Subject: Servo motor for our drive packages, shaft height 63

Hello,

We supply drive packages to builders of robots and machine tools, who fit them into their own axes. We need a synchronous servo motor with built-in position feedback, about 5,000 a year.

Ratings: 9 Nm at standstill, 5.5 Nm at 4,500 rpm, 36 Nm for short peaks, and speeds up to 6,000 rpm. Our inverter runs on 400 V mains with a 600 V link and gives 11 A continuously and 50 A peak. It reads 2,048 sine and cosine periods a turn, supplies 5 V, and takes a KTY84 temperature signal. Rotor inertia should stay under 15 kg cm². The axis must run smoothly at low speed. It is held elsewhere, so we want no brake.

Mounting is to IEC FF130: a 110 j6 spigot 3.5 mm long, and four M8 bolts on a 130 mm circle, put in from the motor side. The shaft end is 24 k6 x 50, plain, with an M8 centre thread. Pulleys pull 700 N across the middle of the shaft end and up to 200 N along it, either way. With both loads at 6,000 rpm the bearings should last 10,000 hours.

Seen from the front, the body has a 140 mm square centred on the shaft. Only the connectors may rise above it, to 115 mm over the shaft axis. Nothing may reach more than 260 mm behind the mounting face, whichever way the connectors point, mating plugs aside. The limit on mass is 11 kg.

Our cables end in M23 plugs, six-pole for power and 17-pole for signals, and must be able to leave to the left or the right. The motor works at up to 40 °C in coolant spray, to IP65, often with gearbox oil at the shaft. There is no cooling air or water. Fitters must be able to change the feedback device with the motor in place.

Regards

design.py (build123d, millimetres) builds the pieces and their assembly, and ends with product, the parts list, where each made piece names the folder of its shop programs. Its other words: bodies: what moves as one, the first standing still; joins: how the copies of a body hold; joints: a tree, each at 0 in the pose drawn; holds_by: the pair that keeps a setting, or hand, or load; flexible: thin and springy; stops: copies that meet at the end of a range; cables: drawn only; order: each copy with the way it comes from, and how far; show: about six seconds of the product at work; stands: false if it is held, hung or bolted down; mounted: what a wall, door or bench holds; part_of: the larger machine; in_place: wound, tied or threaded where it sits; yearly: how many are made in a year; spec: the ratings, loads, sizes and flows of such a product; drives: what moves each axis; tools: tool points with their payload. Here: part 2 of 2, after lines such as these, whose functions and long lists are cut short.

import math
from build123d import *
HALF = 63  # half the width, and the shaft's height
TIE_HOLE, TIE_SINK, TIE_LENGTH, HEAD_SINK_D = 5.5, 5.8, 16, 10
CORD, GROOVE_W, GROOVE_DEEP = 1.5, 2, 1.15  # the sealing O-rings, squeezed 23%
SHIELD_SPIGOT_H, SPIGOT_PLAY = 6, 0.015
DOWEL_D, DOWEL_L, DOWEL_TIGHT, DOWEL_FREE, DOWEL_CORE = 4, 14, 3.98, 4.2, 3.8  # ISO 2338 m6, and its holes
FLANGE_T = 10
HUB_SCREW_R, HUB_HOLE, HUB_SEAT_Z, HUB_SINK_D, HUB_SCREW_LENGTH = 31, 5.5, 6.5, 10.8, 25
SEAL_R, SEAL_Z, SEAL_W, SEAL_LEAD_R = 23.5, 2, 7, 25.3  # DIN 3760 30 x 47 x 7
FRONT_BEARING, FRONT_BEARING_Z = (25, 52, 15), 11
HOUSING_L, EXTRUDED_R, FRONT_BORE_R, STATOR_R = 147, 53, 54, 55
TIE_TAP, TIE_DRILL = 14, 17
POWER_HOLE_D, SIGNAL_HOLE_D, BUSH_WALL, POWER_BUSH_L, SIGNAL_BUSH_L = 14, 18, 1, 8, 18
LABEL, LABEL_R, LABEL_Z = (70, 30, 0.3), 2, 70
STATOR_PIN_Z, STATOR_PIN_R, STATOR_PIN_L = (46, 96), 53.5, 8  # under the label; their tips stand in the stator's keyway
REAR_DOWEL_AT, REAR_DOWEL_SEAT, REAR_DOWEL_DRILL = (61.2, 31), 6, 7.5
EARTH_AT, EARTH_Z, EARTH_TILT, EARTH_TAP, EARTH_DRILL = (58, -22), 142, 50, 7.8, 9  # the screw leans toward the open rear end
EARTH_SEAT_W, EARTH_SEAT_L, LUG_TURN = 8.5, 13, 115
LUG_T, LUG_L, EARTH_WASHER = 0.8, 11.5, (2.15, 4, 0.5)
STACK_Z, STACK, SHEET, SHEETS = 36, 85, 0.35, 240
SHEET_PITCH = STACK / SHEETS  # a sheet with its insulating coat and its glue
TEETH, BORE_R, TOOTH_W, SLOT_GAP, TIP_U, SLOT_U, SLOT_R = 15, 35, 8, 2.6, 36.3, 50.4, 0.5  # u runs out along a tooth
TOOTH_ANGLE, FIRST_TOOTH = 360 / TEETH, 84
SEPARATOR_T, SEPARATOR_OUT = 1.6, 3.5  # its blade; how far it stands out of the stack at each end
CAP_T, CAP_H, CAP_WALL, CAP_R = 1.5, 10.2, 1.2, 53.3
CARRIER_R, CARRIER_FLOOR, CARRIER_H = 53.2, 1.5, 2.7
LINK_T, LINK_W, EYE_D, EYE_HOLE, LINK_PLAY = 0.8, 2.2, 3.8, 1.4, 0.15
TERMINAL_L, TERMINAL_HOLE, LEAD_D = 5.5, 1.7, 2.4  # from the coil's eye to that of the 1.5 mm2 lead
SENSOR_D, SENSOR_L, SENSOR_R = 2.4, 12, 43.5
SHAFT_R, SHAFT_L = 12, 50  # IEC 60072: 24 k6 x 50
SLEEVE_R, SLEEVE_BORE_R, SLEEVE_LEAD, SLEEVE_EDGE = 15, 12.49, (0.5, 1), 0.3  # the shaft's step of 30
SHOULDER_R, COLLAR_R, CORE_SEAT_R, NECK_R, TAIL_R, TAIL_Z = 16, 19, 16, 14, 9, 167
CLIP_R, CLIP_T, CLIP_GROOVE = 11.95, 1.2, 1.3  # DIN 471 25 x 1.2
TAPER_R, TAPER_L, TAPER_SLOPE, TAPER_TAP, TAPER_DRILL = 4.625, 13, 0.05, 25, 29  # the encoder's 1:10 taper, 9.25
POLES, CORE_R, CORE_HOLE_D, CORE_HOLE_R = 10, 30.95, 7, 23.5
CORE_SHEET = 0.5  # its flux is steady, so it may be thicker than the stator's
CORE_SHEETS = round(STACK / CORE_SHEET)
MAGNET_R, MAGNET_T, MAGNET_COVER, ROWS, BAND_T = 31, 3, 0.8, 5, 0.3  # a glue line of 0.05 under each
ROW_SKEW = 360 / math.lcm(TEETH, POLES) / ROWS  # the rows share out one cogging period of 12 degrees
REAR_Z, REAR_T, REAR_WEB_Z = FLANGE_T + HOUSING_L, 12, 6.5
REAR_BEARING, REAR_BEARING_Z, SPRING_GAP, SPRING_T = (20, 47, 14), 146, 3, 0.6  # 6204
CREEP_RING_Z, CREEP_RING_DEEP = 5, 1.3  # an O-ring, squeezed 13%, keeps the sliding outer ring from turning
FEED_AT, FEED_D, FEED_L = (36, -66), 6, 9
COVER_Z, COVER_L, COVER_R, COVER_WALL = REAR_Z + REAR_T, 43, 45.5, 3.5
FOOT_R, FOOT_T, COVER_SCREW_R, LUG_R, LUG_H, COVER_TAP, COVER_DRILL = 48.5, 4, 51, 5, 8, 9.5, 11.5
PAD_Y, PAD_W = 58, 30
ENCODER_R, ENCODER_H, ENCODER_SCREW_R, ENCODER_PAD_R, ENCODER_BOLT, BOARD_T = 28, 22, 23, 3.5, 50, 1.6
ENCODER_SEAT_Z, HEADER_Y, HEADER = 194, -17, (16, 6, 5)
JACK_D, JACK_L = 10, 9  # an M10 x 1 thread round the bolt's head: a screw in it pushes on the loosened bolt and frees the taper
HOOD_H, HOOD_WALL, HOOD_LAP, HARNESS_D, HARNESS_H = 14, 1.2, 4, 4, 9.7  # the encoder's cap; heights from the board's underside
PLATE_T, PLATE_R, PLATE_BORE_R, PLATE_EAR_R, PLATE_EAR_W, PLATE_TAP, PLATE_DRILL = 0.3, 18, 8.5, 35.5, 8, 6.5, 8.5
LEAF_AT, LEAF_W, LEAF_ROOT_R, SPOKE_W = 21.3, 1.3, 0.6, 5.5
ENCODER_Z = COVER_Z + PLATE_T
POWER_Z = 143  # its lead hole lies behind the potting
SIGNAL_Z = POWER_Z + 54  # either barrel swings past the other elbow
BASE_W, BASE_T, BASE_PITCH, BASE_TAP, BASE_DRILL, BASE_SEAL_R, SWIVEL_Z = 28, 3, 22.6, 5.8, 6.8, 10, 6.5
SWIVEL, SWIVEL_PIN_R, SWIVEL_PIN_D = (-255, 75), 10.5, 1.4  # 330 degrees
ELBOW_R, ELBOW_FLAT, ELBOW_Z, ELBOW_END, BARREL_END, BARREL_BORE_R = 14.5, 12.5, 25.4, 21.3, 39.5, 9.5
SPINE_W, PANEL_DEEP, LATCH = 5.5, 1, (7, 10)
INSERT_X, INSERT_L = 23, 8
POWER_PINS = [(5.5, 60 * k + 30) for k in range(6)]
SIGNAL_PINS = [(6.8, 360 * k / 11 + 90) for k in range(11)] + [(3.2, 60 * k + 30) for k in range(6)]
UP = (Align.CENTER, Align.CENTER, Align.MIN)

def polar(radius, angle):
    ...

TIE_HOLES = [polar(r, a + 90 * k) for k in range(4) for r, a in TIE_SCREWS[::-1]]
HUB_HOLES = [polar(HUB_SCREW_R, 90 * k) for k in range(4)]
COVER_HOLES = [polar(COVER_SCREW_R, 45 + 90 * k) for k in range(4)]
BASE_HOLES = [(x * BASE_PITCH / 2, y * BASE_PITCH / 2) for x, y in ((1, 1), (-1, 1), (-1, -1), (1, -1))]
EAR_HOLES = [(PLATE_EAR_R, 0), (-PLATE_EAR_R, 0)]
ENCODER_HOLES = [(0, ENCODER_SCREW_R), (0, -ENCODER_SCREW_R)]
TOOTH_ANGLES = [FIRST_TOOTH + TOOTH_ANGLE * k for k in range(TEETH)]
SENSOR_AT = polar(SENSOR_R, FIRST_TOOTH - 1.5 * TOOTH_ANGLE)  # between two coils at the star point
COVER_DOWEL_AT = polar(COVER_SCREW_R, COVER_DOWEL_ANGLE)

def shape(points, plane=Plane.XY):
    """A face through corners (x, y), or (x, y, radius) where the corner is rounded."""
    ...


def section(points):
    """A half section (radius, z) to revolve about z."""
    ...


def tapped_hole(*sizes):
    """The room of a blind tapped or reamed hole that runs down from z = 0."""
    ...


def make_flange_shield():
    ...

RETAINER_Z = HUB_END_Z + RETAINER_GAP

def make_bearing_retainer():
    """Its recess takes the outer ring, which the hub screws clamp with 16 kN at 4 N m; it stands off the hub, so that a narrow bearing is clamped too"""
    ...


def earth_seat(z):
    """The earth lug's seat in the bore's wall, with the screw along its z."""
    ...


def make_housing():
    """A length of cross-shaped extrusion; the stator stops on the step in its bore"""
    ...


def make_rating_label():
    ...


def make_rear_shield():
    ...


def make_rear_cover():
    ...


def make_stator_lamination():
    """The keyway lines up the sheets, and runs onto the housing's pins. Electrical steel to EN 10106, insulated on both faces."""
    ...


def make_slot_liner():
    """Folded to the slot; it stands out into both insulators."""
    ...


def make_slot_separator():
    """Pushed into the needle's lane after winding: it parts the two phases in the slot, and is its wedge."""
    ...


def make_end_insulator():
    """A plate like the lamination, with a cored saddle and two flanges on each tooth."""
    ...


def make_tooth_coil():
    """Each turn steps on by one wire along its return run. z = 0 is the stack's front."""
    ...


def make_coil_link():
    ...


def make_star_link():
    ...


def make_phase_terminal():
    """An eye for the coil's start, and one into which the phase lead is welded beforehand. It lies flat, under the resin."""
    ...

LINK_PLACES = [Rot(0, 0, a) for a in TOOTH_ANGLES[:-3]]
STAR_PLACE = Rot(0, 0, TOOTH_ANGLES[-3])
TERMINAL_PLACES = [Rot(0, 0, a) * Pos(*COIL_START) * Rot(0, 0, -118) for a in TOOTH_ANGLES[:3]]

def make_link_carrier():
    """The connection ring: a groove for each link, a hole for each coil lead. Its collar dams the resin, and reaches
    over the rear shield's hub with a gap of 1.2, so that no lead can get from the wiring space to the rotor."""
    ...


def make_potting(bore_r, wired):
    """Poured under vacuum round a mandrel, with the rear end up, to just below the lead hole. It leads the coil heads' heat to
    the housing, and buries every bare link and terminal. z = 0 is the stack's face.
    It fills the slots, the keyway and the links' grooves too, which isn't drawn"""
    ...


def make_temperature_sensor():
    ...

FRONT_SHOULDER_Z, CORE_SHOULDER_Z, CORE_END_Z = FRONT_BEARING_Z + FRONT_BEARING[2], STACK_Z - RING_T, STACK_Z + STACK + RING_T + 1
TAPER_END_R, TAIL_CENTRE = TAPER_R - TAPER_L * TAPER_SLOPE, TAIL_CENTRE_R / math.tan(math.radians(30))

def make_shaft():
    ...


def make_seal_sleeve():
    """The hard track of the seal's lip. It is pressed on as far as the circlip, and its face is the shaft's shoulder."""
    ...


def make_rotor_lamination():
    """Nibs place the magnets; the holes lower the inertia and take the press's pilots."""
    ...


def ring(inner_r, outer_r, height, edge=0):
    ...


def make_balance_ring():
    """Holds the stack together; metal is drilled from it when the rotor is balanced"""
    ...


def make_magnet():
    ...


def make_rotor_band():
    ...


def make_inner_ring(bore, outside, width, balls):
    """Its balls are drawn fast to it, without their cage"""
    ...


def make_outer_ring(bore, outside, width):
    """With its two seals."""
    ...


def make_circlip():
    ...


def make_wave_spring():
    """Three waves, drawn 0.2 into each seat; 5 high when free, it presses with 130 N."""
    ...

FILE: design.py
def make_shaft_seal():
    """Its open side faces the machine's oil; the lip is drawn 0.2 into the sleeve."""
    with BuildPart() as seal:
        revolve(section([(SEAL_R + 0.05, 0, 0.4), (SEAL_R + 0.05, SEAL_W, 0.7), (SLEEVE_R + 0.4, SEAL_W), (SLEEVE_R + 0.9, 4.6), (SLEEVE_R - 0.2, 2.2), (SLEEVE_R + 1, 0.8),
                         (17.5, 0.8, 0.3), (17.5, 1.5), (16.7, 1.7), (16.7, 3.3), (17.5, 3.8), (17.8, SEAL_W - 1.6, 0.5), (21.8, SEAL_W - 1.6, 0.5), (21.8, 0, 0.4)]), Axis.Z)
    return seal.part


def make_o_ring(bore, cord=CORD):
    with BuildPart() as o_ring:
        Torus((bore + cord) / 2, cord / 2)
    return o_ring.part


def make_screw(d, length, head_d, head_h, key, socket, pilot=0):
    """A cylinder head with a hexagon socket, and the pilot recess of DIN 6912 if it has one."""
    with BuildPart() as screw:
        revolve(section([(0, -length), (0.38 * d, -length), (d / 2, 0.12 * d - length), (d / 2, 0), (head_d / 2, 0), (head_d / 2, head_h, 0.1 * d), (0, head_h)]), Axis.Z)
        with BuildSketch(Plane.XY.offset(head_h)):
            RegularPolygon(key / 2, 6, major_radius=False)
        extrude(amount=-socket, mode=Mode.SUBTRACT)
        if pilot:
            with Locations((0, 0, head_h)):
                Hole(pilot / 2, socket + 1.8)
    return screw.part


def make_tie_screw():
    """ISO 14579, six-lobe socket T25."""
    with BuildPart() as screw:
        revolve(section([(0, -TIE_LENGTH), (1.9, -TIE_LENGTH), (2.5, 0.6 - TIE_LENGTH), (2.5, 0), (4.25, 0), (4.25, 5, 0.5), (0, 5)]), Axis.Z)
        with BuildSketch(Plane.XY.offset(5)):
            Circle(2.3)
            with PolarLocations(2.55, 6):
                Circle(0.93, mode=Mode.SUBTRACT)
        extrude(amount=-2.4, mode=Mode.SUBTRACT)
        with Locations((0, 0, 5)):
            Cone(1.7, 2.6, 0.4, align=(Align.CENTER, Align.CENTER, Align.MAX), mode=Mode.SUBTRACT)
    return screw.part


def make_dowel(length):
    with BuildPart() as dowel:
        Cylinder(DOWEL_D / 2, length, align=UP)
        chamfer(dowel.edges().filter_by(GeomType.CIRCLE), 0.3)
    return dowel.part


def make_earth_lug():
    with BuildPart() as lug:
        with BuildSketch():
            Circle(4)
            Rectangle(8, 3.6, align=(Align.MIN, Align.CENTER))
            Circle(2.15, mode=Mode.SUBTRACT)
        extrude(amount=LUG_T)
        with Locations(Plane.YZ.shift_origin((0, 0, 1.8)).offset(LUG_L - 5)):
            Cylinder(1.85, 5, align=UP)
    return lug.part


# ---- Encoder

def make_encoder_body():
    """With its bearings, lamp and mask. z = 0 is the face of its two screw pads; the rest stands back from the torque plate."""
    with BuildPart() as body:
        revolve(section([(6.05, 0), (7.5, 0), (7.5, 1), (ENCODER_R, 1), (ENCODER_R, ENCODER_H), (ENCODER_R - 2.5, ENCODER_H), (ENCODER_R - 2.5, 15), (6.05, 15)]), Axis.Z)
        with Locations(*ENCODER_HOLES):
            Cylinder(ENCODER_PAD_R, 1, align=UP)
        with Locations(*[Location((x, y, 0), (180, 0, 0)) for x, y in ENCODER_HOLES]):
            add(tapped_hole(3, 7, 2.5, 9), mode=Mode.SUBTRACT)
    return body.part


def make_encoder_shaft():
    """Hollow, with the 1:10 taper in front and the ruled glass disc behind the bearings."""
    mouth, seat = TAIL_Z - ENCODER_Z, ENCODER_SEAT_Z - ENCODER_Z
    with BuildPart() as spindle:
        revolve(section([(2.7, mouth - TAPER_L + 1), (TAPER_END_R + TAPER_SLOPE, mouth - TAPER_L + 1), (TAPER_R + TAPER_SLOPE, mouth + 1), (7, mouth + 1), (7, -0.05), (6, -0.05), (6, 15.05),
                         (10, 15.05), (10, 18.5), (23, 18.5), (23, 20), (6, 20), (6, seat + JACK_L), (JACK_D / 2, seat + JACK_L), (JACK_D / 2, seat), (2.7, seat)]), Axis.Z)
    return spindle.part


def make_encoder_board():
    with BuildPart() as board:
        Cylinder(ENCODER_R - 0.5, BOARD_T, align=UP)
        Hole(7.5)
        with Locations((0, 18, BOARD_T)):
            Box(10, 10, 1.4, align=UP)
        with Locations((17, 4, BOARD_T), (-17, 4, BOARD_T), (16, -6, BOARD_T), (-16, -6, BOARD_T)):
            Box(5, 4, 1.5, align=UP)
        with Locations((0, 19, -1.2)):
            Box(8, 6, 1.2, align=UP)
    return board.part


def make_encoder_socket():
    """A shrouded 14-pole header with a keyway."""
    w, d, h = HEADER
    with BuildPart() as socket:
        Box(w + 2, d + 2, h, align=UP)
        with BuildSketch(Plane.XY.offset(1)):
            Rectangle(w + 0.1, d + 0.1)
            Rectangle(3.1, d, align=(Align.CENTER, Align.MIN))
        extrude(amount=h, mode=Mode.SUBTRACT)
    return socket.part


def make_encoder_plug():
    w, d, h = HEADER
    with BuildPart() as plug:
        with BuildSketch():
            Rectangle(w, d)
            Rectangle(3, d / 2 + 1, align=(Align.CENTER, Align.MIN))
        extrude(amount=h + 4.5)
    return plug.part


def make_encoder_cap():
    """Shuts the board, the plug and the turning bolt head off from the harness, which its slot grips. z = 0 is the board's underside."""
    rim, roof = ENCODER_R + HOOD_WALL, HOOD_H - HOOD_WALL
    with BuildPart() as cap:
        revolve(section([(0, HOOD_H), (rim, HOOD_H, 2), (rim, -HOOD_LAP), (ENCODER_R + 0.4, -HOOD_LAP), (ENCODER_R, 0.6 - HOOD_LAP), (ENCODER_R, roof, 0.8),
                         (8.7, roof), (8.7, BOARD_T), (7.5, BOARD_T), (7.5, roof), (0, roof)]), Axis.Z)
        with BuildSketch(Plane.YZ.offset(15)):
            with Locations((HEADER_Y, HARNESS_H - HOOD_H / 2 - 1)):
                SlotCenterToCenter(HOOD_H + 2, HARNESS_D, rotation=90)
        extrude(amount=15, mode=Mode.SUBTRACT)
    return cap.part


def make_torque_plate():
    """A cross-slide of leaves: four join the ears to the middle cross and give along x, four join the cross to the encoder and
    give along y. It passes 200 to 230 N/mm across the shaft and 1400 N m per radian about it, and is soft along it."""
    with BuildSketch() as windows:
        Rectangle(2 * LEAF_AT - LEAF_W, 2 * LEAF_AT - LEAF_W)
        Circle(PLATE_R, mode=Mode.SUBTRACT)
        for angle in (45, -45):
            Rectangle(4 * LEAF_AT, SPOKE_W, rotation=angle, mode=Mode.SUBTRACT)
        with Locations(*ENCODER_HOLES):
            Circle(ENCODER_PAD_R, mode=Mode.SUBTRACT)
        fillet([v for v in windows.vertices() if min(abs(v.X), abs(v.Y)) > 1], LEAF_ROOT_R)
    with BuildPart() as plate:
        with BuildSketch() as outline:
            Rectangle(2 * LEAF_AT + LEAF_W, 2 * LEAF_AT + LEAF_W)
            SlotCenterToCenter(2 * PLATE_EAR_R, PLATE_EAR_W)
            with Locations(*ENCODER_HOLES):
                Circle(ENCODER_PAD_R)
            fillet([v for v in outline.vertices() if max(abs(v.X), abs(v.Y)) < LEAF_AT + LEAF_W], LEAF_ROOT_R)
            add(windows.sketch, mode=Mode.SUBTRACT)
            Circle(PLATE_BORE_R, mode=Mode.SUBTRACT)
            with Locations(*EAR_HOLES, *ENCODER_HOLES):
                Circle(1.7, mode=Mode.SUBTRACT)
        extrude(amount=PLATE_T)
    return plate.part


def make_sensor_socket():
    """A two-pole feed-through with a keyed socket at each end. z = 0 is the shield's rear face."""
    with BuildPart() as socket:
        revolve(section([(0, -FEED_L), (FEED_D / 2 - 0.3, -FEED_L), (FEED_D / 2 - 0.04, 1 - FEED_L), (FEED_D / 2 - 0.04, 0), (3.8, 0), (3.8, 4), (0, 4)]), Axis.Z)
        with BuildSketch(Plane.XY.offset(0.5), Plane.XY.offset(-FEED_L - 0.5)):
            Trapezoid(4.3, 2.7, 75)
        extrude(amount=4, mode=Mode.SUBTRACT)
    return socket.part


def make_sensor_plug():
    with BuildPart() as plug:
        with BuildSketch():
            Trapezoid(4.2, 2.6, 75)
        extrude(amount=8)
    return plug.part


# ---- Connectors

def make_lead_bush(hole_d, length):
    """Lines the hole under a connector, so that the leads don't chafe when it is turned"""
    return ring(hole_d / 2 - BUSH_WALL, hole_d / 2 + 0.1, length, 0.3)


def make_connector_base():
    with BuildPart() as base:
        with BuildSketch():
            RectangleRounded(BASE_W, BASE_W, 3)
            with Locations(*BASE_HOLES):
                Circle(1.7, mode=Mode.SUBTRACT)
        extrude(amount=BASE_T)
        revolve(section([(0, 0), (12.3, 0), (12.3, SWIVEL_Z), (9.45, SWIVEL_Z), (9.45, SWIVEL_Z + 5), (0, SWIVEL_Z + 5)]), Axis.Z)
        Hole(8.3)
        with BuildSketch():
            Circle(BASE_SEAL_R + GROOVE_W)
            Circle(BASE_SEAL_R, mode=Mode.SUBTRACT)
        extrude(amount=GROOVE_DEEP, mode=Mode.SUBTRACT)
        with BuildSketch(Plane.XY.offset(SWIVEL_Z - 2)):  # the track of the elbow's stop pin
            SlotArc(Edge.make_three_point_arc(*[polar(SWIVEL_PIN_R, a) for a in (SWIVEL[0], sum(SWIVEL) / 2, SWIVEL[1])]), SWIVEL_PIN_D + 0.1)
        extrude(amount=2, dir=(0, 0, 1), mode=Mode.SUBTRACT)
    return base.part


def make_connector_elbow():
    """A round head with two flats, mitred onto a spine; the swivel's cone shows in the sunk panels between them."""
    crease, spine = ELBOW_Z + 7.2, SPINE_W - ELBOW_R
    with BuildPart() as elbow:
        with BuildSketch(Plane.YZ.shift_origin((0, 0, ELBOW_Z)).offset(-ELBOW_R)):
            Circle(ELBOW_R)
            Rectangle(2 * ELBOW_FLAT, 3 * ELBOW_R, mode=Mode.INTERSECT)
        extrude(amount=ELBOW_R + ELBOW_END)
        with BuildSketch(Plane.XY.offset(SWIVEL_Z)):
            with Locations((-ELBOW_R, 0)):
                Rectangle(SPINE_W, 2 * ELBOW_FLAT, align=(Align.MIN, Align.CENTER))
        extrude(amount=ELBOW_Z - SWIVEL_Z)
        with BuildSketch():
            with Locations((-ELBOW_R, 0)):
                RectangleRounded(50, 2 * ELBOW_FLAT + 0.2, SPINE_W - 0.5, align=(Align.MIN, Align.CENTER))
        extrude(amount=ELBOW_Z + ELBOW_R + 1, mode=Mode.INTERSECT)
        extrude(shape([(spine, crease), (spine + 3.3, crease), (spine + 25.3, crease - 22), (spine + 25.3, 0), (spine, 0)], Plane.XZ), 20, both=True, mode=Mode.SUBTRACT)
        with BuildSketch(Plane.XY.offset(SWIVEL_Z)):
            RectangleRounded(2 * ELBOW_R - 1, 2 * (ELBOW_FLAT - PANEL_DEEP), SPINE_W)
        extrude(amount=crease + 0.5 - SWIVEL_Z)
        with Locations((0, 0, SWIVEL_Z)):
            Cylinder(13.1, 10, align=UP)
        with Locations((0, 0, SWIVEL_Z + 10)):
            Cone(13.1, 11.3, ELBOW_Z - SWIVEL_Z - 10, align=UP)
        for side in (1, -1):  # the pockets of the housing's latch
            with BuildSketch(Plane.XZ.offset(side * ELBOW_FLAT)):
                with Locations((10, ELBOW_Z - 0.5)):
                    RectangleRounded(*LATCH, 1.2)
            extrude(amount=0.7, both=True, mode=Mode.SUBTRACT)
        with Locations((0, 0, SWIVEL_Z)):
            Cylinder(9.5, ELBOW_Z - SWIVEL_Z, align=UP, mode=Mode.SUBTRACT)
        with Locations(Plane.YZ.shift_origin((0, 0, ELBOW_Z)).offset(-11)):
            Cylinder(10.5, 40, align=UP, mode=Mode.SUBTRACT)
        with Locations((SWIVEL_PIN_R, 0, SWIVEL_Z - 1.8)):
            Cylinder(SWIVEL_PIN_D / 2, 2, align=UP)
    return elbow.part


def make_connector_barrel():
    """M23 x 1, with three flats for the quick lock. z runs from the elbow's axis."""
    crests = [p for z in range(26, 35) for p in ((11, z), (11.5, z + 0.4), (11.5, z + 0.6))]
    with BuildPart() as barrel:
        revolve(section([(BARREL_BORE_R, 15), (10.5, 15), (10.5, ELBOW_END), (11.1, ELBOW_END), (11.1, 23.4), (11.8, 23.7), (11.8, 24.8), (10.8, 25.2), (10.8, 25.6), *crests,
                         (11.1, 35), (11.1, BARREL_END - 0.4), (10.7, BARREL_END), (BARREL_BORE_R, BARREL_END)]), Axis.Z)
        with BuildSketch(Plane.XY.offset(25.7)):
            with PolarLocations(11.9, 3, 180):
                Rectangle(2, 12)
        extrude(amount=14, mode=Mode.SUBTRACT)
    return barrel.part


def make_insert(pins, d):
    with BuildPart() as insert:
        Cylinder(BARREL_BORE_R, INSERT_L, align=UP)
        with Locations(*[polar(*p) for p in pins]):
            Hole(d / 2)
        with Locations((0, BARREL_BORE_R - 0.9, INSERT_L)):  # the key
            Box(1.8, 1.6, 7, align=UP)
    return insert.part


def make_contact(d):
    with BuildPart() as pin:
        revolve(section([(0, -3), (d / 2, -3), (d / 2, INSERT_L + 7, 0.35 * d), (0, INSERT_L + 7)]), Axis.Z)
    return pin.part


# ================================================================ Assembly

MOTOR = Plane((0, 0, HALF), x_dir=(-1, 0, 0), z_dir=(0, 1, 0)).location
POWER, SIGNAL = Pos(0, POWER_Z, 2 * HALF), Pos(0, SIGNAL_Z, HALF + PAD_Y)
BARREL = Plane.YZ.shift_origin((0, 0, ELBOW_Z)).location
FLIP = Rot(180, 0, 0)
STACK_END_Z = STACK_Z + STACK
CARRIER_Z = STACK_END_Z + CAP_H
LINK_Z = CARRIER_Z + CARRIER_FLOOR
BOARD_Z = ENCODER_Z + ENCODER_H
EARTH = MOTOR * earth_seat(EARTH_Z)
ROW_SHEETS = CORE_SHEETS // ROWS
ROW_TURNS = [(row - ROWS // 2) * ROW_SKEW for row in range(ROWS)]


def at(z, x=0, y=0, turn=0):
    return MOTOR * Pos(x, y, z) * Rot(0, 0, turn)


if __name__ == "__main__":
    stator_sheet, rotor_sheet, liner, insulator, coil = make_stator_lamination(), make_rotor_lamination(), make_slot_liner(), make_end_insulator(), make_tooth_coil()
    link, terminal, magnet, balance_ring, tie_screw = make_coil_link(), make_phase_terminal(), make_magnet(), make_balance_ring(), make_tie_screw()
    hub_screw, cover_screw = make_screw(5, HUB_SCREW_LENGTH, 8.5, 3.5, 4, 2.1, 2.4), make_screw(4, 16, 7, 4, 3, 2.2)
    base_screw, plate_screw = make_screw(3, 8, 5.5, 2, 2, 1.5), make_screw(3, 6, 5.5, 2, 2, 1.5)
    base, elbow, barrel, base_ring = make_connector_base(), make_connector_elbow(), make_connector_barrel(), make_o_ring(20.5)
    power_pin, signal_pin, sensor_plug = make_contact(2), make_contact(1), make_sensor_plug()
    separator, stator_pin, dowel = make_slot_separator(), make_dowel(STATOR_PIN_L), make_dowel(DOWEL_L)
    assembly = Compound(children=[
        at(0) * make_flange_shield(),  # Flange shield-1
        at(FLANGE_T) * make_housing(),  # Housing-1
        at(REAR_Z) * make_rear_shield(),  # Rear shield-1
        at(COVER_Z) * make_rear_cover(),  # Rear cover-1
        at(RETAINER_Z, turn=-45) * make_bearing_retainer(),  # Bearing retainer-1
        Plane.YZ.shift_origin((0, LABEL_Z, HALF)).offset(HALF).location * make_rating_label(),  # Rating label-1
        *[at(STACK_Z + k * SHEET_PITCH, turn=FIRST_TOOTH) * stator_sheet for k in range(SHEETS)],  # Stator lamination
        *[at(STACK_Z - CAP_T, turn=a + TOOTH_ANGLE / 2) * liner for a in TOOTH_ANGLES],  # Slot liner
        at(STACK_Z, turn=FIRST_TOOTH) * FLIP * insulator,  # End insulator-1
        at(STACK_END_Z, turn=FIRST_TOOTH) * insulator,  # End insulator-2
        *[at(STACK_Z, turn=a) * coil for a in TOOTH_ANGLES],  # Tooth coil
        *[at(STACK_Z - SEPARATOR_OUT, turn=a + TOOTH_ANGLE / 2) * separator for a in TOOTH_ANGLES],  # Slot separator
        *[at(z, -STATOR_PIN_R) * Rot(0, -90, 0) * stator_pin for z in STATOR_PIN_Z],  # Stator pin
        at(CARRIER_Z) * make_link_carrier(),  # Link carrier-1
        *[at(LINK_Z) * place * link for place in LINK_PLACES],  # Coil link
        at(LINK_Z) * STAR_PLACE * make_star_link(),  # Star link-1
        *[at(LINK_Z) * place * terminal for place in TERMINAL_PLACES],  # Phase terminal
        at(STACK_END_Z + SEPARATOR_OUT, *SENSOR_AT) * make_temperature_sensor(),  # Temperature sensor-1
        at(STACK_Z, turn=2 * FIRST_TOOTH) * FLIP * make_potting(FRONT_BORE_R, False),  # Front potting-1
        at(STACK_END_Z) * make_potting(STATOR_R, True),  # Rear potting-1
        at(0) * make_shaft(),  # Shaft-1
        at(0) * make_seal_sleeve(),  # Seal sleeve-1
        *[at(z) * balance_ring for z in (CORE_SHOULDER_Z, STACK_END_Z)],  # Balance ring
        *[at(STACK_Z + k * CORE_SHEET, turn=ROW_TURNS[k // ROW_SHEETS]) * rotor_sheet for k in range(CORE_SHEETS)],  # Rotor lamination
        *[at(STACK_Z + row * STACK / ROWS + 0.05, turn=360 * k / POLES + ROW_TURNS[row]) * magnet for row in range(ROWS) for k in range(POLES)],  # Magnet
        at(STACK_Z) * make_rotor_band(),  # Rotor band-1
        at(FRONT_BEARING_Z) * make_inner_ring(*FRONT_BEARING, 8),  # Front bearing inner ring-1
        at(FRONT_BEARING_Z) * make_outer_ring(*FRONT_BEARING),  # Front bearing outer ring-1
        at(REAR_BEARING_Z) * make_inner_ring(*REAR_BEARING, 8),  # Rear bearing inner ring-1
        at(REAR_BEARING_Z) * make_outer_ring(*REAR_BEARING),  # Rear bearing outer ring-1
        at(FRONT_BEARING_Z - CLIP_T) * make_circlip(),  # Circlip-1
        at(REAR_BEARING_Z + REAR_BEARING[2]) * make_wave_spring(),  # Wave spring-1
        at(SEAL_Z) * make_shaft_seal(),  # Shaft seal-1
        at(SEAL_Z + 2.5) * make_o_ring(33.4, 1.4),  # Garter spring-1
        at(FLANGE_T + SHIELD_SPIGOT_H / 2) * make_o_ring(105),  # Front O-ring-1
        at(REAR_Z - SHIELD_SPIGOT_H / 2) * make_o_ring(107),  # Rear O-ring-1
        at(COVER_Z - GROOVE_DEEP / 2) * make_o_ring(88),  # Cover O-ring-1
        at(REAR_BEARING_Z + CREEP_RING_Z) * make_o_ring(46.8),  # Bearing O-ring-1
        at(REAR_Z - REAR_DOWEL_SEAT, *polar(*REAR_DOWEL_AT)) * dowel,  # Dowel-1
        at(COVER_Z + LUG_H - DOWEL_L, *COVER_DOWEL_AT) * dowel,  # Dowel-2
        *[at(TIE_SINK, *p, turn=17 * k) * FLIP * tie_screw for k, p in enumerate(TIE_HOLES)],  # Shield screw
        *[at(COVER_Z - TIE_SINK, *p) * tie_screw for p in TIE_HOLES],  # Shield screw
        *[at(HUB_SEAT_Z, *p) * FLIP * hub_screw for p in HUB_HOLES],  # Hub screw
        *[at(COVER_Z + LUG_H, *p) * cover_screw for p in COVER_HOLES],  # Cover screw
        EARTH * Rot(0, 0, LUG_TURN) * make_earth_lug(),  # Earth lug-1
        EARTH * Pos(0, 0, LUG_T) * ring(*EARTH_WASHER),  # Earth washer-1
        EARTH * Pos(0, 0, LUG_T + EARTH_WASHER[2]) * make_screw(4, 8, 7, 4, 3, 2.2),  # Earth screw-1
        at(COVER_Z, *polar(*FEED_AT)) * make_sensor_socket(),  # Sensor socket-1
        at(COVER_Z + 0.5, *polar(*FEED_AT)) * sensor_plug,  # Sensor plug-1
        at(COVER_Z - FEED_L - 4.5, *polar(*FEED_AT)) * sensor_plug,  # Sensor plug-2
        at(COVER_Z) * make_torque_plate(),  # Torque plate-1
        *[at(COVER_Z, *p) * FLIP * plate_screw for p in ENCODER_HOLES],  # Plate screw
        *[at(ENCODER_Z, *p) * plate_screw for p in EAR_HOLES],  # Plate screw
        at(ENCODER_Z) * make_encoder_body(),  # Encoder body-1
        at(ENCODER_Z) * make_encoder_shaft(),  # Encoder shaft-1
        at(BOARD_Z) * make_encoder_board(),  # Encoder board-1
        at(BOARD_Z + BOARD_T, 0, HEADER_Y) * make_encoder_socket(),  # Encoder socket-1
        at(BOARD_Z + BOARD_T + 1, 0, HEADER_Y) * make_encoder_plug(),  # Encoder plug-1
        at(ENCODER_SEAT_Z) * make_screw(5, ENCODER_BOLT, 8.5, 3.5, 4, 2.1, 2.4),  # Encoder bolt-1
        at(BOARD_Z) * make_encoder_cap(),  # Encoder cap-1
        POWER * Pos(0, 0, -POWER_BUSH_L) * make_lead_bush(POWER_HOLE_D, POWER_BUSH_L),  # Power lead bush-1
        SIGNAL * Pos(0, 0, -SIGNAL_BUSH_L) * make_lead_bush(SIGNAL_HOLE_D, SIGNAL_BUSH_L),  # Signal lead bush-1
        POWER * base,  # Power connector base-1
        POWER * elbow,  # Power connector elbow-1
        POWER * BARREL * barrel,  # Power connector barrel-1
        POWER * BARREL * Pos(0, 0, INSERT_X) * make_insert(POWER_PINS, 2),  # Power connector insert-1
        *[POWER * BARREL * Pos(*polar(*p), INSERT_X) * power_pin for p in POWER_PINS],  # Power contact
        SIGNAL * Rot(0, 0, 180) * base,  # Signal connector base-1
        SIGNAL * elbow,  # Signal connector elbow-1
        SIGNAL * BARREL * barrel,  # Signal connector barrel-1
        SIGNAL * BARREL * Pos(0, 0, INSERT_X) * make_insert(SIGNAL_PINS, 1),  # Signal connector insert-1

        *[SIGNAL * BARREL * Pos(*polar(*p), INSERT_X) * signal_pin for p in SIGNAL_PINS],  # Signal contact
        *[seat * Pos(0, 0, GROOVE_DEEP / 2) * base_ring for seat in (POWER, SIGNAL)],  # Connector O-ring
        *[seat * Pos(*p, BASE_T) * base_screw for seat in (POWER, SIGNAL) for p in BASE_HOLES],  # Connector screw
    ])


def copies(name, last, first=1):
    return [f"{name}-{k}" for k in range(first, last + 1)]


def point(x, y, z):
    """A point of the motor in the product's frame."""
    return [-x, z, HALF + y]


def way(x, y, z):
    return [-x, z, y]


def thread(d, pitch, length):
    return [{"male": True, "d": d, "pitch": pitch, "from": [0, 0, 0], "to": [0, 0, -length]}]


def tapped(d, pitch, holes, z, to):
    return [{"male": False, "d": d, "pitch": pitch, "from": [x, y, z], "to": [x, y, to]} for x, y in holes]


def tapped_seat(y, z):
    return [{"male": False, "d": 3, "pitch": 0.5, "from": [a, y, z + b], "to": [a, y - BASE_TAP, z + b]} for a, b in BASE_HOLES]


def put(names, side, travel):
    return {"put": [names] if isinstance(names, str) else names, "from": side, "travel": travel}


def contact(seat, pin):
    """The rear end of a connector's pin."""
    return list((seat * BARREL * Pos(*polar(*pin), INSERT_X - 3)).position)


def through_connector(seat, body, x, y, pin):
    """A lead's way up through a connector's base and round its elbow."""
    return [["stator", list((seat * Pos(x, y, -4)).position), [0, 0, 1]], ["stator", list((seat * Pos(x, y, 8)).position), [0, 0, 1]], [body, contact(seat, pin), [1, 0, 0]]]


def phase_lead(k, finish, x, y, pin):
    eye = (at(LINK_Z) * TERMINAL_PLACES[k] * Pos(TERMINAL_L, 0, LINK_T)).position
    return {"d": LEAD_D, "finish": finish, "through": [["stator", list(eye), REAR], *through_connector(POWER, "power elbow", x, y, pin)]}


def round_shaft(radius, angle, z, sense=1, climb=0):
    """A point of a lead that runs round the shaft."""
    return ["stator", point(*polar(radius, angle), z), way(*polar(1, angle + 90 * sense), climb)]


def heading(place):
    return list((place * Pos(0, 0, 1)).position - place.position)


def rotor_pack(row):
    """One row's sheets, bonded, with its ten magnets laid between their nibs."""
    first, *sheets = ROTOR_SHEETS[row * ROW_SHEETS:(row + 1) * ROW_SHEETS]
    return {"group": f"pack {row + 1}", "steps": [{"put": [first]}, *[put(sheet, REAR, 5) for sheet in sheets],
                                                  *[put(MAGNETS[row * POLES + k], way(*polar(1, 360 * k / POLES + ROW_TURNS[row]), 0), 15) for k in range(POLES)]]}


FRONT, REAR, ABOVE, RIGHT = [0, -1, 0], [0, 1, 0], [0, 0, 1], [1, 0, 0]
STATOR_SHEETS, ROTOR_SHEETS, COILS, MAGNETS = copies("Stator lamination", SHEETS), copies("Rotor lamination", CORE_SHEETS), copies("Tooth coil", TEETH), copies("Magnet", ROWS * POLES)
POWER_HEAD = ["Power connector elbow-1", "Power connector barrel-1", "Power connector insert-1", *copies("Power contact", len(POWER_PINS))]
SIGNAL_HEAD = ["Signal connector elbow-1", "Signal connector barrel-1", "Signal connector insert-1", *copies("Signal contact", len(SIGNAL_PINS))]
POWER_UNIT, SIGNAL_UNIT = "angled rotatable M23 power receptacle, 6 poles, 630 V 30 A", "angled rotatable M23 signal receptacle, 17 poles"
ENCODER_UNIT, SEAL_UNIT = "optical encoder, 56 across, 1:10 taper shaft with M10 x 1 jacking thread, 2048 sine periods, 5 V 150 mA", "radial shaft seal DIN 3760 30x47x7 FKM"
BEARING_6205, BEARING_6204 = "ball bearing 6205 E-2RZ 25x52x15, reinforced, C 17.8 kN", "ball bearing 6204-2RZ 20x47x14"
GREY = "#8b8d94 paint"  # pearl dark grey
FEED_X, FEED_Y = polar(*FEED_AT)
LUG_MOUTH = EARTH * Rot(0, 0, LUG_TURN) * Pos(LUG_L, 0, 1.8) * Rot(0, 90, 0)
SEPARATORS, HARNESS_Z = copies("Slot separator", TEETH), BOARD_Z + HARNESS_H

product = {
    "name": "Servo motor 1FT7064, 9 N m, 6000 rpm",
    "yearly": 5000,
    "pieces": {
        "Flange shield": {"folder": "flange_shield", "material": "aluminium A380", "finish": "aluminium"},
        "Housing": {"folder": "housing", "material": "aluminium 6063-T6", "finish": GREY,
                    "threads": tapped(5, 0.8, TIE_HOLES, 0, TIE_TAP) + tapped(5, 0.8, TIE_HOLES, HOUSING_L, HOUSING_L - TIE_TAP) + tapped_seat(HALF, POWER_Z - FLANGE_T)
                    + [{"male": False, "d": 4, "pitch": 0.7, **{end: list((earth_seat(EARTH_Z - FLANGE_T) * Pos(0, 0, z)).position) for end, z in (("from", 0), ("to", -EARTH_TAP))}}]},
        "Rear shield": {"folder": "rear_shield", "material": "aluminium A380", "finish": GREY},
        "Rear cover": {"folder": "rear_cover", "material": "aluminium A380", "finish": GREY},
        "Bearing retainer": {"folder": "bearing_retainer", "material": "steel C45", "finish": "zinc steel"},
        "Rating label": {"folder": "rating_label", "material": "PET", "finish": "#d8dade plastic"},
        "Stator lamination": {"folder": "stator_lamination", "material": "electrical steel M270-35A", "finish": "steel"},
        "Slot liner": {"folder": "slot_liner", "material": "PET film between aramid papers, class F", "finish": "#efe6cf plastic", "flexible": True},
        "Slot separator": {"folder": "slot_separator", "material": "PPS-GF40", "finish": "#e6dcc0 plastic"},
        "End insulator": {"folder": "end_insulator", "material": "PPS-GF40", "finish": "#e6dcc0 plastic"},
        "Tooth coil": {"folder": "tooth_coil", "material": "copper", "finish": "copper", "flexible": True},
        "Link carrier": {"folder": "link_carrier", "material": "PPS-GF40", "finish": "black plastic"},
        "Coil link": {"folder": "coil_link", "material": "copper", "finish": "copper"},
        "Star link": {"folder": "star_link", "material": "copper", "finish": "copper"},
        "Phase terminal": {"folder": "phase_terminal", "material": "copper", "finish": "copper"},
        "Shaft": {"folder": "shaft", "material": "steel C45", "finish": "steel"},
        "Seal sleeve": {"folder": "seal_sleeve", "material": "bearing steel 100Cr6", "finish": "steel"},
        "Balance ring": {"folder": "balance_ring", "material": "brass C360", "finish": "brass"},
        "Rotor lamination": {"folder": "rotor_lamination", "material": "electrical steel M400-50A", "finish": "steel"},
        "Torque plate": {"folder": "torque_plate", "material": "stainless spring steel 301", "finish": "stainless steel", "flexible": True},
        # 1.6 g a cm3; each end counts half of the 78 cm3 that fill the slots
        "Front potting": {"bought": "two-part epoxy potting resin, class F", "material": "epoxy resin", "finish": "clear", "grams": 97},
        "Rear potting": {"bought": "two-part epoxy potting resin, class F, with the leads cast in", "material": "epoxy resin", "finish": "clear", "grams": 118},
        "Temperature sensor": {"bought": "temperature sensor KTY84-130 with its lead, both in two sleeves, reinforced insulation 4 kV", "finish": "white plastic", "grams": 0.5},
        "Magnet": {"bought": "NdFeB arc magnet N38UH, R34 x R31 x 17, 28.8 degrees", "material": "NdFeB", "finish": "nickel", "grams": 6.3},
        "Rotor band": {"bought": "aramid cord in epoxy, wound 0.3 thick", "material": "aramid cord", "finish": "#c9a83c plastic", "grams": 7, "flexible": True},
        "Front bearing inner ring": {"bought": BEARING_6205, "material": "bearing steel 100Cr6", "finish": "steel", "grams": 60},
        "Front bearing outer ring": {"bought": BEARING_6205, "material": "bearing steel 100Cr6", "finish": "steel", "grams": 70},
        "Rear bearing inner ring": {"bought": BEARING_6204, "material": "bearing steel 100Cr6", "finish": "steel", "grams": 46},
        "Rear bearing outer ring": {"bought": BEARING_6204, "material": "bearing steel 100Cr6", "finish": "steel", "grams": 62},
        "Circlip": {"bought": "circlip DIN 471 25x1.2", "material": "spring steel", "finish": "blackened steel", "grams": 1.9, "flexible": True},
        "Wave spring": {"bought": "wave spring washer 46 x 39.6 x 0.6, 5 free", "material": "spring steel", "finish": "blackened steel", "grams": 2, "flexible": True},
        "Shaft seal": {"bought": SEAL_UNIT, "material": "rubber FKM", "finish": "black rubber", "grams": 12},
        "Garter spring": {"bought": SEAL_UNIT, "material": "stainless steel 304", "finish": "blackened steel", "grams": 0.6},
        "Front O-ring": {"bought": "ORING 105x1.5", "material": "rubber FKM", "finish": "black rubber"},
        "Rear O-ring": {"bought": "ORING 107x1.5", "material": "rubber FKM", "finish": "black rubber"},
        "Cover O-ring": {"bought": "ORING 88x1.5", "material": "rubber FKM", "finish": "black rubber"},
        "Connector O-ring": {"bought": "ORING 20.5x1.5", "material": "rubber FKM", "finish": "black rubber"},
        "Bearing O-ring": {"bought": "ORING 46.8x1.5", "material": "rubber FKM", "finish": "black rubber"},
        "Stator pin": {"bought": f"ISO2338 {DOWEL_D}x{STATOR_PIN_L}"},
        "Dowel": {"bought": f"ISO2338 {DOWEL_D}x{DOWEL_L}"},
        # every screw but the earth screw comes with a thread-locking patch, DIN 267-27
        "Shield screw": {"bought": "six-lobe cap screw ISO 14579 M5x16 8.8", "material": "steel", "finish": "zinc steel", "threads": thread(5, 0.8, TIE_LENGTH)},
        "Hub screw": {"bought": "low-head cap screw DIN 6912 M5x25 8.8, with a sealing coat under its head", "material": "steel", "finish": "zinc steel", "threads": thread(5, 0.8, HUB_SCREW_LENGTH)},
        "Encoder bolt": {"bought": "low-head cap screw DIN 6912 M5x50 8.8", "material": "steel", "finish": "zinc steel", "threads": thread(5, 0.8, ENCODER_BOLT)},
        "Cover screw": {"bought": "ISO4762 M4x16"},
        "Earth screw": {"bought": "ISO4762 M4x8"},
        "Connector screw": {"bought": "low-head cap screw DIN 7984 M3x8 8.8", "material": "steel", "finish": "zinc steel", "threads": thread(3, 0.5, 8)},
        "Plate screw": {"bought": "low-head cap screw DIN 7984 M3x6 8.8", "material": "steel", "finish": "zinc steel", "threads": thread(3, 0.5, 6)},
        "Power lead bush": {"bought": "cable bush 14 x 12 x 8", "material": "silicone", "finish": "black rubber"},
        "Signal lead bush": {"bought": "cable bush 18 x 16 x 18", "material": "silicone", "finish": "black rubber"},
        "Earth lug": {"bought": "crimp ring terminal DIN 46234 4-2.5", "material": "copper", "finish": "tin", "grams": 0.8},
        "Earth washer": {"bought": "serrated lock washer DIN 6798 A 4.3", "material": "spring steel", "finish": "zinc steel"},  # drawn pressed flat
        "Sensor socket": {"bought": "two-pole feed-through socket, keyed", "material": "PA6", "finish": "white plastic", "grams": 0.6},
        "Sensor plug": {"bought": "two-pole crimp plug, keyed", "material": "PA6", "finish": "white plastic", "grams": 0.3},
        "Encoder body": {"bought": ENCODER_UNIT, "material": "aluminium", "finish": "aluminium", "grams": 185, "threads": tapped(3, 0.5, ENCODER_HOLES, 0, 7)},
        "Encoder shaft": {"bought": ENCODER_UNIT, "material": "steel", "finish": "steel", "grams": 37},
        "Encoder board": {"bought": ENCODER_UNIT, "material": "FR4", "finish": "#1f7a45 plastic", "grams": 12},
        "Encoder socket": {"bought": ENCODER_UNIT, "material": "PA6", "finish": "black plastic", "grams": 1},
        "Encoder cap": {"bought": ENCODER_UNIT, "material": "PA6-GF30", "finish": "black plastic", "grams": 10},
        "Encoder plug": {"bought": "14-pole crimp plug, 2 mm pitch, keyed", "material": "PA6", "finish": "white plastic", "grams": 1.5},
        **{f"{kind} connector {part}": {"bought": unit, "material": material, "finish": finish, "grams": grams}
           for kind, unit, colour in (("Power", POWER_UNIT, "#d9772b plastic"), ("Signal", SIGNAL_UNIT, "#3d8b4f plastic"))
           for part, material, finish, grams in (("base", "zinc", GREY, 17), ("elbow", "zinc", GREY, 66), ("barrel", "brass", "nickel", 20), ("insert", "PA6-GF30 V0", colour, 3))},
        "Power contact": {"bought": POWER_UNIT, "material": "brass", "finish": "gold", "grams": 0.5},
        "Signal contact": {"bought": SIGNAL_UNIT, "material": "brass", "finish": "gold", "grams": 0.1},
    },
    "bodies": {
        "stator": [],
        "rotor": ["Shaft-1", "Seal sleeve-1", *copies("Balance ring", 2), *ROTOR_SHEETS, *MAGNETS, "Rotor band-1", "Front bearing inner ring-1", "Rear bearing inner ring-1", "Circlip-1", "Encoder shaft-1", "Encoder bolt-1"],
        "power elbow": POWER_HEAD,
        "signal elbow": SIGNAL_HEAD,
    },
    "joins": [
        *[[a, b, "glue"] for a, b in zip(STATOR_SHEETS, STATOR_SHEETS[1:])],  # the sheets are glued as they are stacked
        *[[sheet, "Housing-1", "press"] for sheet in STATOR_SHEETS],  # the hot housing is shrunk on
        *[[pin, "Housing-1", "press"] for pin in (*copies("Stator pin", 2), "Dowel-1")],
        ["Dowel-2", "Rear cover-1", "press"],
        *[[resin, "Housing-1", "glue"] for resin in ("Front potting-1", "Rear potting-1")],
        *[[piece, resin, "glue"] for piece in (*COILS, *SEPARATORS) for resin in ("Front potting-1", "Rear potting-1")],
        *[[COILS[k + step], f"Coil link-{k + 1}", "weld"] for k in range(TEETH - 3) for step in (0, 3)],  # one laser pulse on each wire's tip
        *[[coil, "Star link-1", "weld"] for coil in COILS[-3:]],
        *[[coil, terminal, "weld"] for coil, terminal in zip(COILS, copies("Phase terminal", 3))],
        *[[resin, other, "glue"] for resin, other in (("Front potting-1", "End insulator-1"), ("Rear potting-1", "End insulator-2"), ("Rear potting-1", "Link carrier-1"), ("Rear potting-1", "Temperature sensor-1"))],
        *[[piece, "Shaft-1", "press"] for piece in (*ROTOR_SHEETS, *copies("Balance ring", 2), "Seal sleeve-1", "Front bearing inner ring-1", "Rear bearing inner ring-1")],
        *[[ROTOR_SHEETS[k - 1], ROTOR_SHEETS[k], "glue"] for k in range(CORE_SHEETS) if k % ROW_SHEETS],  # the sheets are glued as they are stacked
        *[[magnet, ROTOR_SHEETS[k // POLES * ROW_SHEETS + ROW_SHEETS // 2], "glue"] for k, magnet in enumerate(MAGNETS)],  # and to every other sheet under it
        *[["Rotor band-1", magnet, "glue"] for magnet in MAGNETS],
        ["Circlip-1", "Shaft-1", "snap"],
        ["Shaft seal-1", "Flange shield-1", "press"],
        ["Sensor socket-1", "Rear shield-1", "glue"],
        ["Power lead bush-1", "Housing-1", "press"],
        ["Signal lead bush-1", "Rear cover-1", "press"],
        *[[f"{kind} plug-{k}", f"{kind} socket-1", "press"] for kind, k in (("Sensor", 1), ("Sensor", 2), ("Encoder", 1))],  # held by their sprung contacts
        ["Rating label-1", "Housing-1", "glue"],
    ],
    "joints": [
        {"name": "shaft", "type": "hinge", "on": "stator", "moves": "rotor", "at": point(0, 0, FRONT_BEARING_Z + FRONT_BEARING[2] / 2), "axis": FRONT},
        {"name": "power swivel", "type": "hinge", "on": "stator", "moves": "power elbow", "at": [0, POWER_Z, 2 * HALF + SWIVEL_Z], "axis": ABOVE, "range": list(SWIVEL),
         "holds_by": ["Power connector base-1", "Power connector elbow-1"]},
        {"name": "signal swivel", "type": "hinge", "on": "stator", "moves": "signal elbow", "at": [0, SIGNAL_Z, HALF + PAD_Y + SWIVEL_Z], "axis": ABOVE, "range": [a + 180 for a in SWIVEL],
         "holds_by": ["Signal connector base-1", "Signal connector elbow-1"]},
    ],
    "stops": [{"joint": f"{kind.lower()} swivel", "at": a + turn, "between": [f"{kind} connector elbow-1", f"{kind} connector base-1"]} for kind, turn in (("Power", 0), ("Signal", 180)) for a in SWIVEL],
    # 100 turns a phase link 0.093 Wb with the skew: x 5 pole pairs x 3 / root 2 = 1.0 N m per ampere, and 360 V between lines at 6000 rpm.
    # A phase has 0.33 ohm cold; hot, stall takes 9.7 A and loses 135 W
    "drives": [{"joint": "shaft", "by": ["Tooth coil-1", "Magnet-1"], "rated": 9, "peak": 36, "speed": 6000 * 6, "brake": False}],
    "tools": [{"on": "Shaft-1", "at": point(0, 0, -SHAFT_L), "payload_kg": 0}],
    # Supply, all from the inverter in its cabinet, which also holds the stop circuit and the temperature trip:
    #   U, V, W: 3 x 400 V from a 600 V link, 9 to 10 A at stall and 45 A peak, by three power contacts and 1.5 mm2 leads to the three phase terminals
    #   earth: one power contact, 1.5 mm2, to the lug on its bare seat in the housing; the two brake contacts stay idle
    #   5 V, 150 mA, with sense lines and the pairs A, B, C, D and R: signal connector, 14-core harness, encoder plug
    #   KTY84, 2 mA from the inverter's temperature input: signal connector, sensor plug, feed-through, second plug, sleeved pair, sensor
    # The sensor's lead runs a third of a turn round the carrier's collar, which lets the rear shield stand 35 off to be plugged.
    # Leads are cut 20 longer than drawn for the swivels, and 60 longer under the cover; neither room holds anything live and bare,
    # or anything that turns. The harness fans out to its contacts inside the elbow
    "cables": [
        phase_lead(0, "black plastic", -3.6, -0.6, POWER_PINS[2]),
        phase_lead(1, "brown plastic", 0, 0, POWER_PINS[0]),
        phase_lead(2, "grey plastic", 3.6, 0.6, POWER_PINS[5]),
        {"d": LEAD_D, "finish": "#7fb43a plastic", "through": [["stator", list(LUG_MOUTH.position), heading(LUG_MOUTH)], round_shaft(51, 12, 139, climb=0.1), round_shaft(48, 45, 145, climb=0.1),
                                                               ["stator", point(12, 45.5, POWER_Z + 3.5), way(-1, 0.2, 0)], *through_connector(POWER, "power elbow", -2.2, 4, POWER_PINS[1])]},
        {"d": HARNESS_D, "finish": "black rubber", "through": [
            ["stator", point(HEADER[0] / 2, HEADER_Y, HARNESS_Z), way(1, 0, 0)], ["stator", point(24, HEADER_Y, HARNESS_Z), way(1, 0, 0)], round_shaft(37.5, -2, HARNESS_Z),
            round_shaft(35, 35, HARNESS_Z - 1), ["stator", point(12, 32.5, SIGNAL_Z + 2), way(-1, 0.3, 0)], *through_connector(SIGNAL, "signal elbow", 1, 1.5, (0, 0))]},
        {"d": 2, "finish": "white plastic", "through": [["stator", point(*SENSOR_AT, STACK_END_Z + SEPARATOR_OUT + SENSOR_L), REAR], round_shaft(41, 32, 144, -1), round_shaft(38, -10, 145, -1),
                                                        round_shaft(36.5, -50, 147, -1, 0.1), ["stator", point(FEED_X, FEED_Y, COVER_Z - FEED_L - 4.5), REAR]]},
        *[{"d": 1, "finish": finish, "through": [["stator", point(FEED_X + side, FEED_Y, COVER_Z + 8.5), REAR], *[round_shaft(35 + side, a, z, climb=0.1) for a, z in ((-45, 184), (10, 187), (45, 190))],
                                                 ["stator", point(10, 33.5 + 1.5 * side, SIGNAL_Z - 4), way(-1, 0.4, 0)], *through_connector(SIGNAL, "signal elbow", -2 - side, -4, SIGNAL_PINS[pin])]}
          for side, finish, pin in ((-0.6, "red plastic", 3), (0.6, "white plastic", 2))],
    ],
    # The press sets each rotor pack one skew step on from the last, by pilots in its holes. The rear shield goes on before the rotor:
    # a 26 mm mandrel on the shaft's tail runs in the shield's bored centre hole, and keeps the magnets off the teeth all the way in.
    # Each connector comes in one piece, and its elbow is turned to uncover one base screw after another
    "order": [
        {"group": "wound stator", "steps": [
            {"put": STATOR_SHEETS[:1]}, *[put(sheet, REAR, 5) for sheet in STATOR_SHEETS[1:]],
            put(copies("Slot liner", TEETH), REAR, 95), put("End insulator-1", FRONT, 10), put("End insulator-2", REAR, 10),
            *[{"put": COILS[phase::3], "in_place": "wound"} for phase in range(3)], put(SEPARATORS, REAR, 105),
            put("Link carrier-1", REAR, 10), put([*copies("Coil link", TEETH - 3), "Star link-1", *copies("Phase terminal", 3)], REAR, 25), put("Temperature sensor-1", REAR, 30)]},
        {"group": "closed flange", "steps": [{"put": ["Flange shield-1"]}, put("Front O-ring-1", REAR, 20)]},
        *[rotor_pack(row) for row in range(ROWS)],
        {"group": "rotor", "steps": [
            {"put": ["Shaft-1"]}, put("Balance ring-1", REAR, 140), *[put(f"@pack {row + 1}", REAR, TAIL_Z - STACK_Z + 5) for row in range(ROWS)], put("Balance ring-2", REAR, 50),
            {"put": ["Rotor band-1"], "in_place": "wound"},
            put("Bearing retainer-1", FRONT, 85), put(["Front bearing inner ring-1", "Front bearing outer ring-1"], FRONT, 80), put("Circlip-1", FRONT, 65), put("Seal sleeve-1", FRONT, 65),
            put(["Rear bearing inner ring-1", "Rear bearing outer ring-1"], REAR, 25), put("@closed flange", FRONT, 80), put(copies("Hub screw", 4), FRONT, 35)]},
        {"group": "rear end", "steps": [
            {"put": ["Rear shield-1"]}, put("Rear O-ring-1", FRONT, 20), put("Wave spring-1", FRONT, 20), put("Bearing O-ring-1", FRONT, 10),
            put("Sensor socket-1", REAR, 15), put("Sensor plug-2", FRONT, 20)]},
        {"group": "encoder", "steps": [
            {"put": ["Encoder body-1", "Encoder shaft-1", "Encoder board-1", "Encoder socket-1"]}, put("Torque plate-1", FRONT, 20), put(copies("Plate screw", 2), FRONT, 20)]},
        {"group": "cover", "steps": [
            {"put": ["Rear cover-1"]}, put("Dowel-2", REAR, 50), put("Signal lead bush-1", ABOVE, 25), put("Connector O-ring-2", ABOVE, 10), put("Signal connector base-1", ABOVE, 10),
            put(copies("Connector screw", 8, 5), ABOVE, 20), put(SIGNAL_HEAD, ABOVE, 10)]},
        {"put": ["Housing-1"]}, put(copies("Stator pin", 2), RIGHT, 15), put("Dowel-1", REAR, 15), put("@wound stator", REAR, 140), {"put": ["Front potting-1", "Rear potting-1"], "in_place": "poured"},
        put("Earth lug-1", heading(EARTH), 30), put("Earth washer-1", heading(EARTH), 30), put("Earth screw-1", heading(EARTH), 40),
        put("Power lead bush-1", ABOVE, 15), put("Connector O-ring-1", ABOVE, 10), put("Power connector base-1", ABOVE, 10), put(copies("Connector screw", 4), ABOVE, 20), put(POWER_HEAD, ABOVE, 10),
        put("@rear end", REAR, 30), put(copies("Shield screw", 16, 9), REAR, 30), put("@rotor", FRONT, 170), put(copies("Shield screw", 8), FRONT, 30),
        put(["Shaft seal-1", "Garter spring-1"], FRONT, 65),
        put("@encoder", REAR, 25), put("Encoder bolt-1", REAR, 60), put(copies("Plate screw", 4, 3), REAR, 40), put(["Encoder plug-1", "Sensor plug-1"], REAR, 30), put("Encoder cap-1", REAR, 25),
        put("Cover O-ring-1", REAR, 40), put("@cover", REAR, 50), put(copies("Cover screw", 4), REAR, 55), put("Rating label-1", RIGHT, 10),
    ],
    "show": [
        {"move": {"power swivel": -120, "signal swivel": 120}, "seconds": 1},
        {"move": {"shaft": 1080}, "seconds": 2, "steady": True},
        {"move": {"shaft": 990}, "seconds": 0.5},
        {"move": {"shaft": 0}, "seconds": 1.5},
        {"move": {"power swivel": 0, "signal swivel": 0}, "seconds": 1},
    ],
    "stands": False,
    "mounted": ["Flange shield-1"],
    "part_of": "servo axis of a robot or machine tool",
    "spec": {
        "size": [2 * HALF, SHAFT_L + COVER_Z + COVER_L, None],
        "grams": 9800,
        "mates": [["Flange shield-1", "PCD 130"], ["Shaft-1", "M8"]],
        "volts": 400, "watts": 2600, "ip": 65,
        "loads": [{"joint": "shaft", "newton_metres": 36}, {"on": "Shaft-1", "newtons": 700, "way": [0, 0, -1], "at": point(0, 0, -SHAFT_L / 2)}],
    },
}
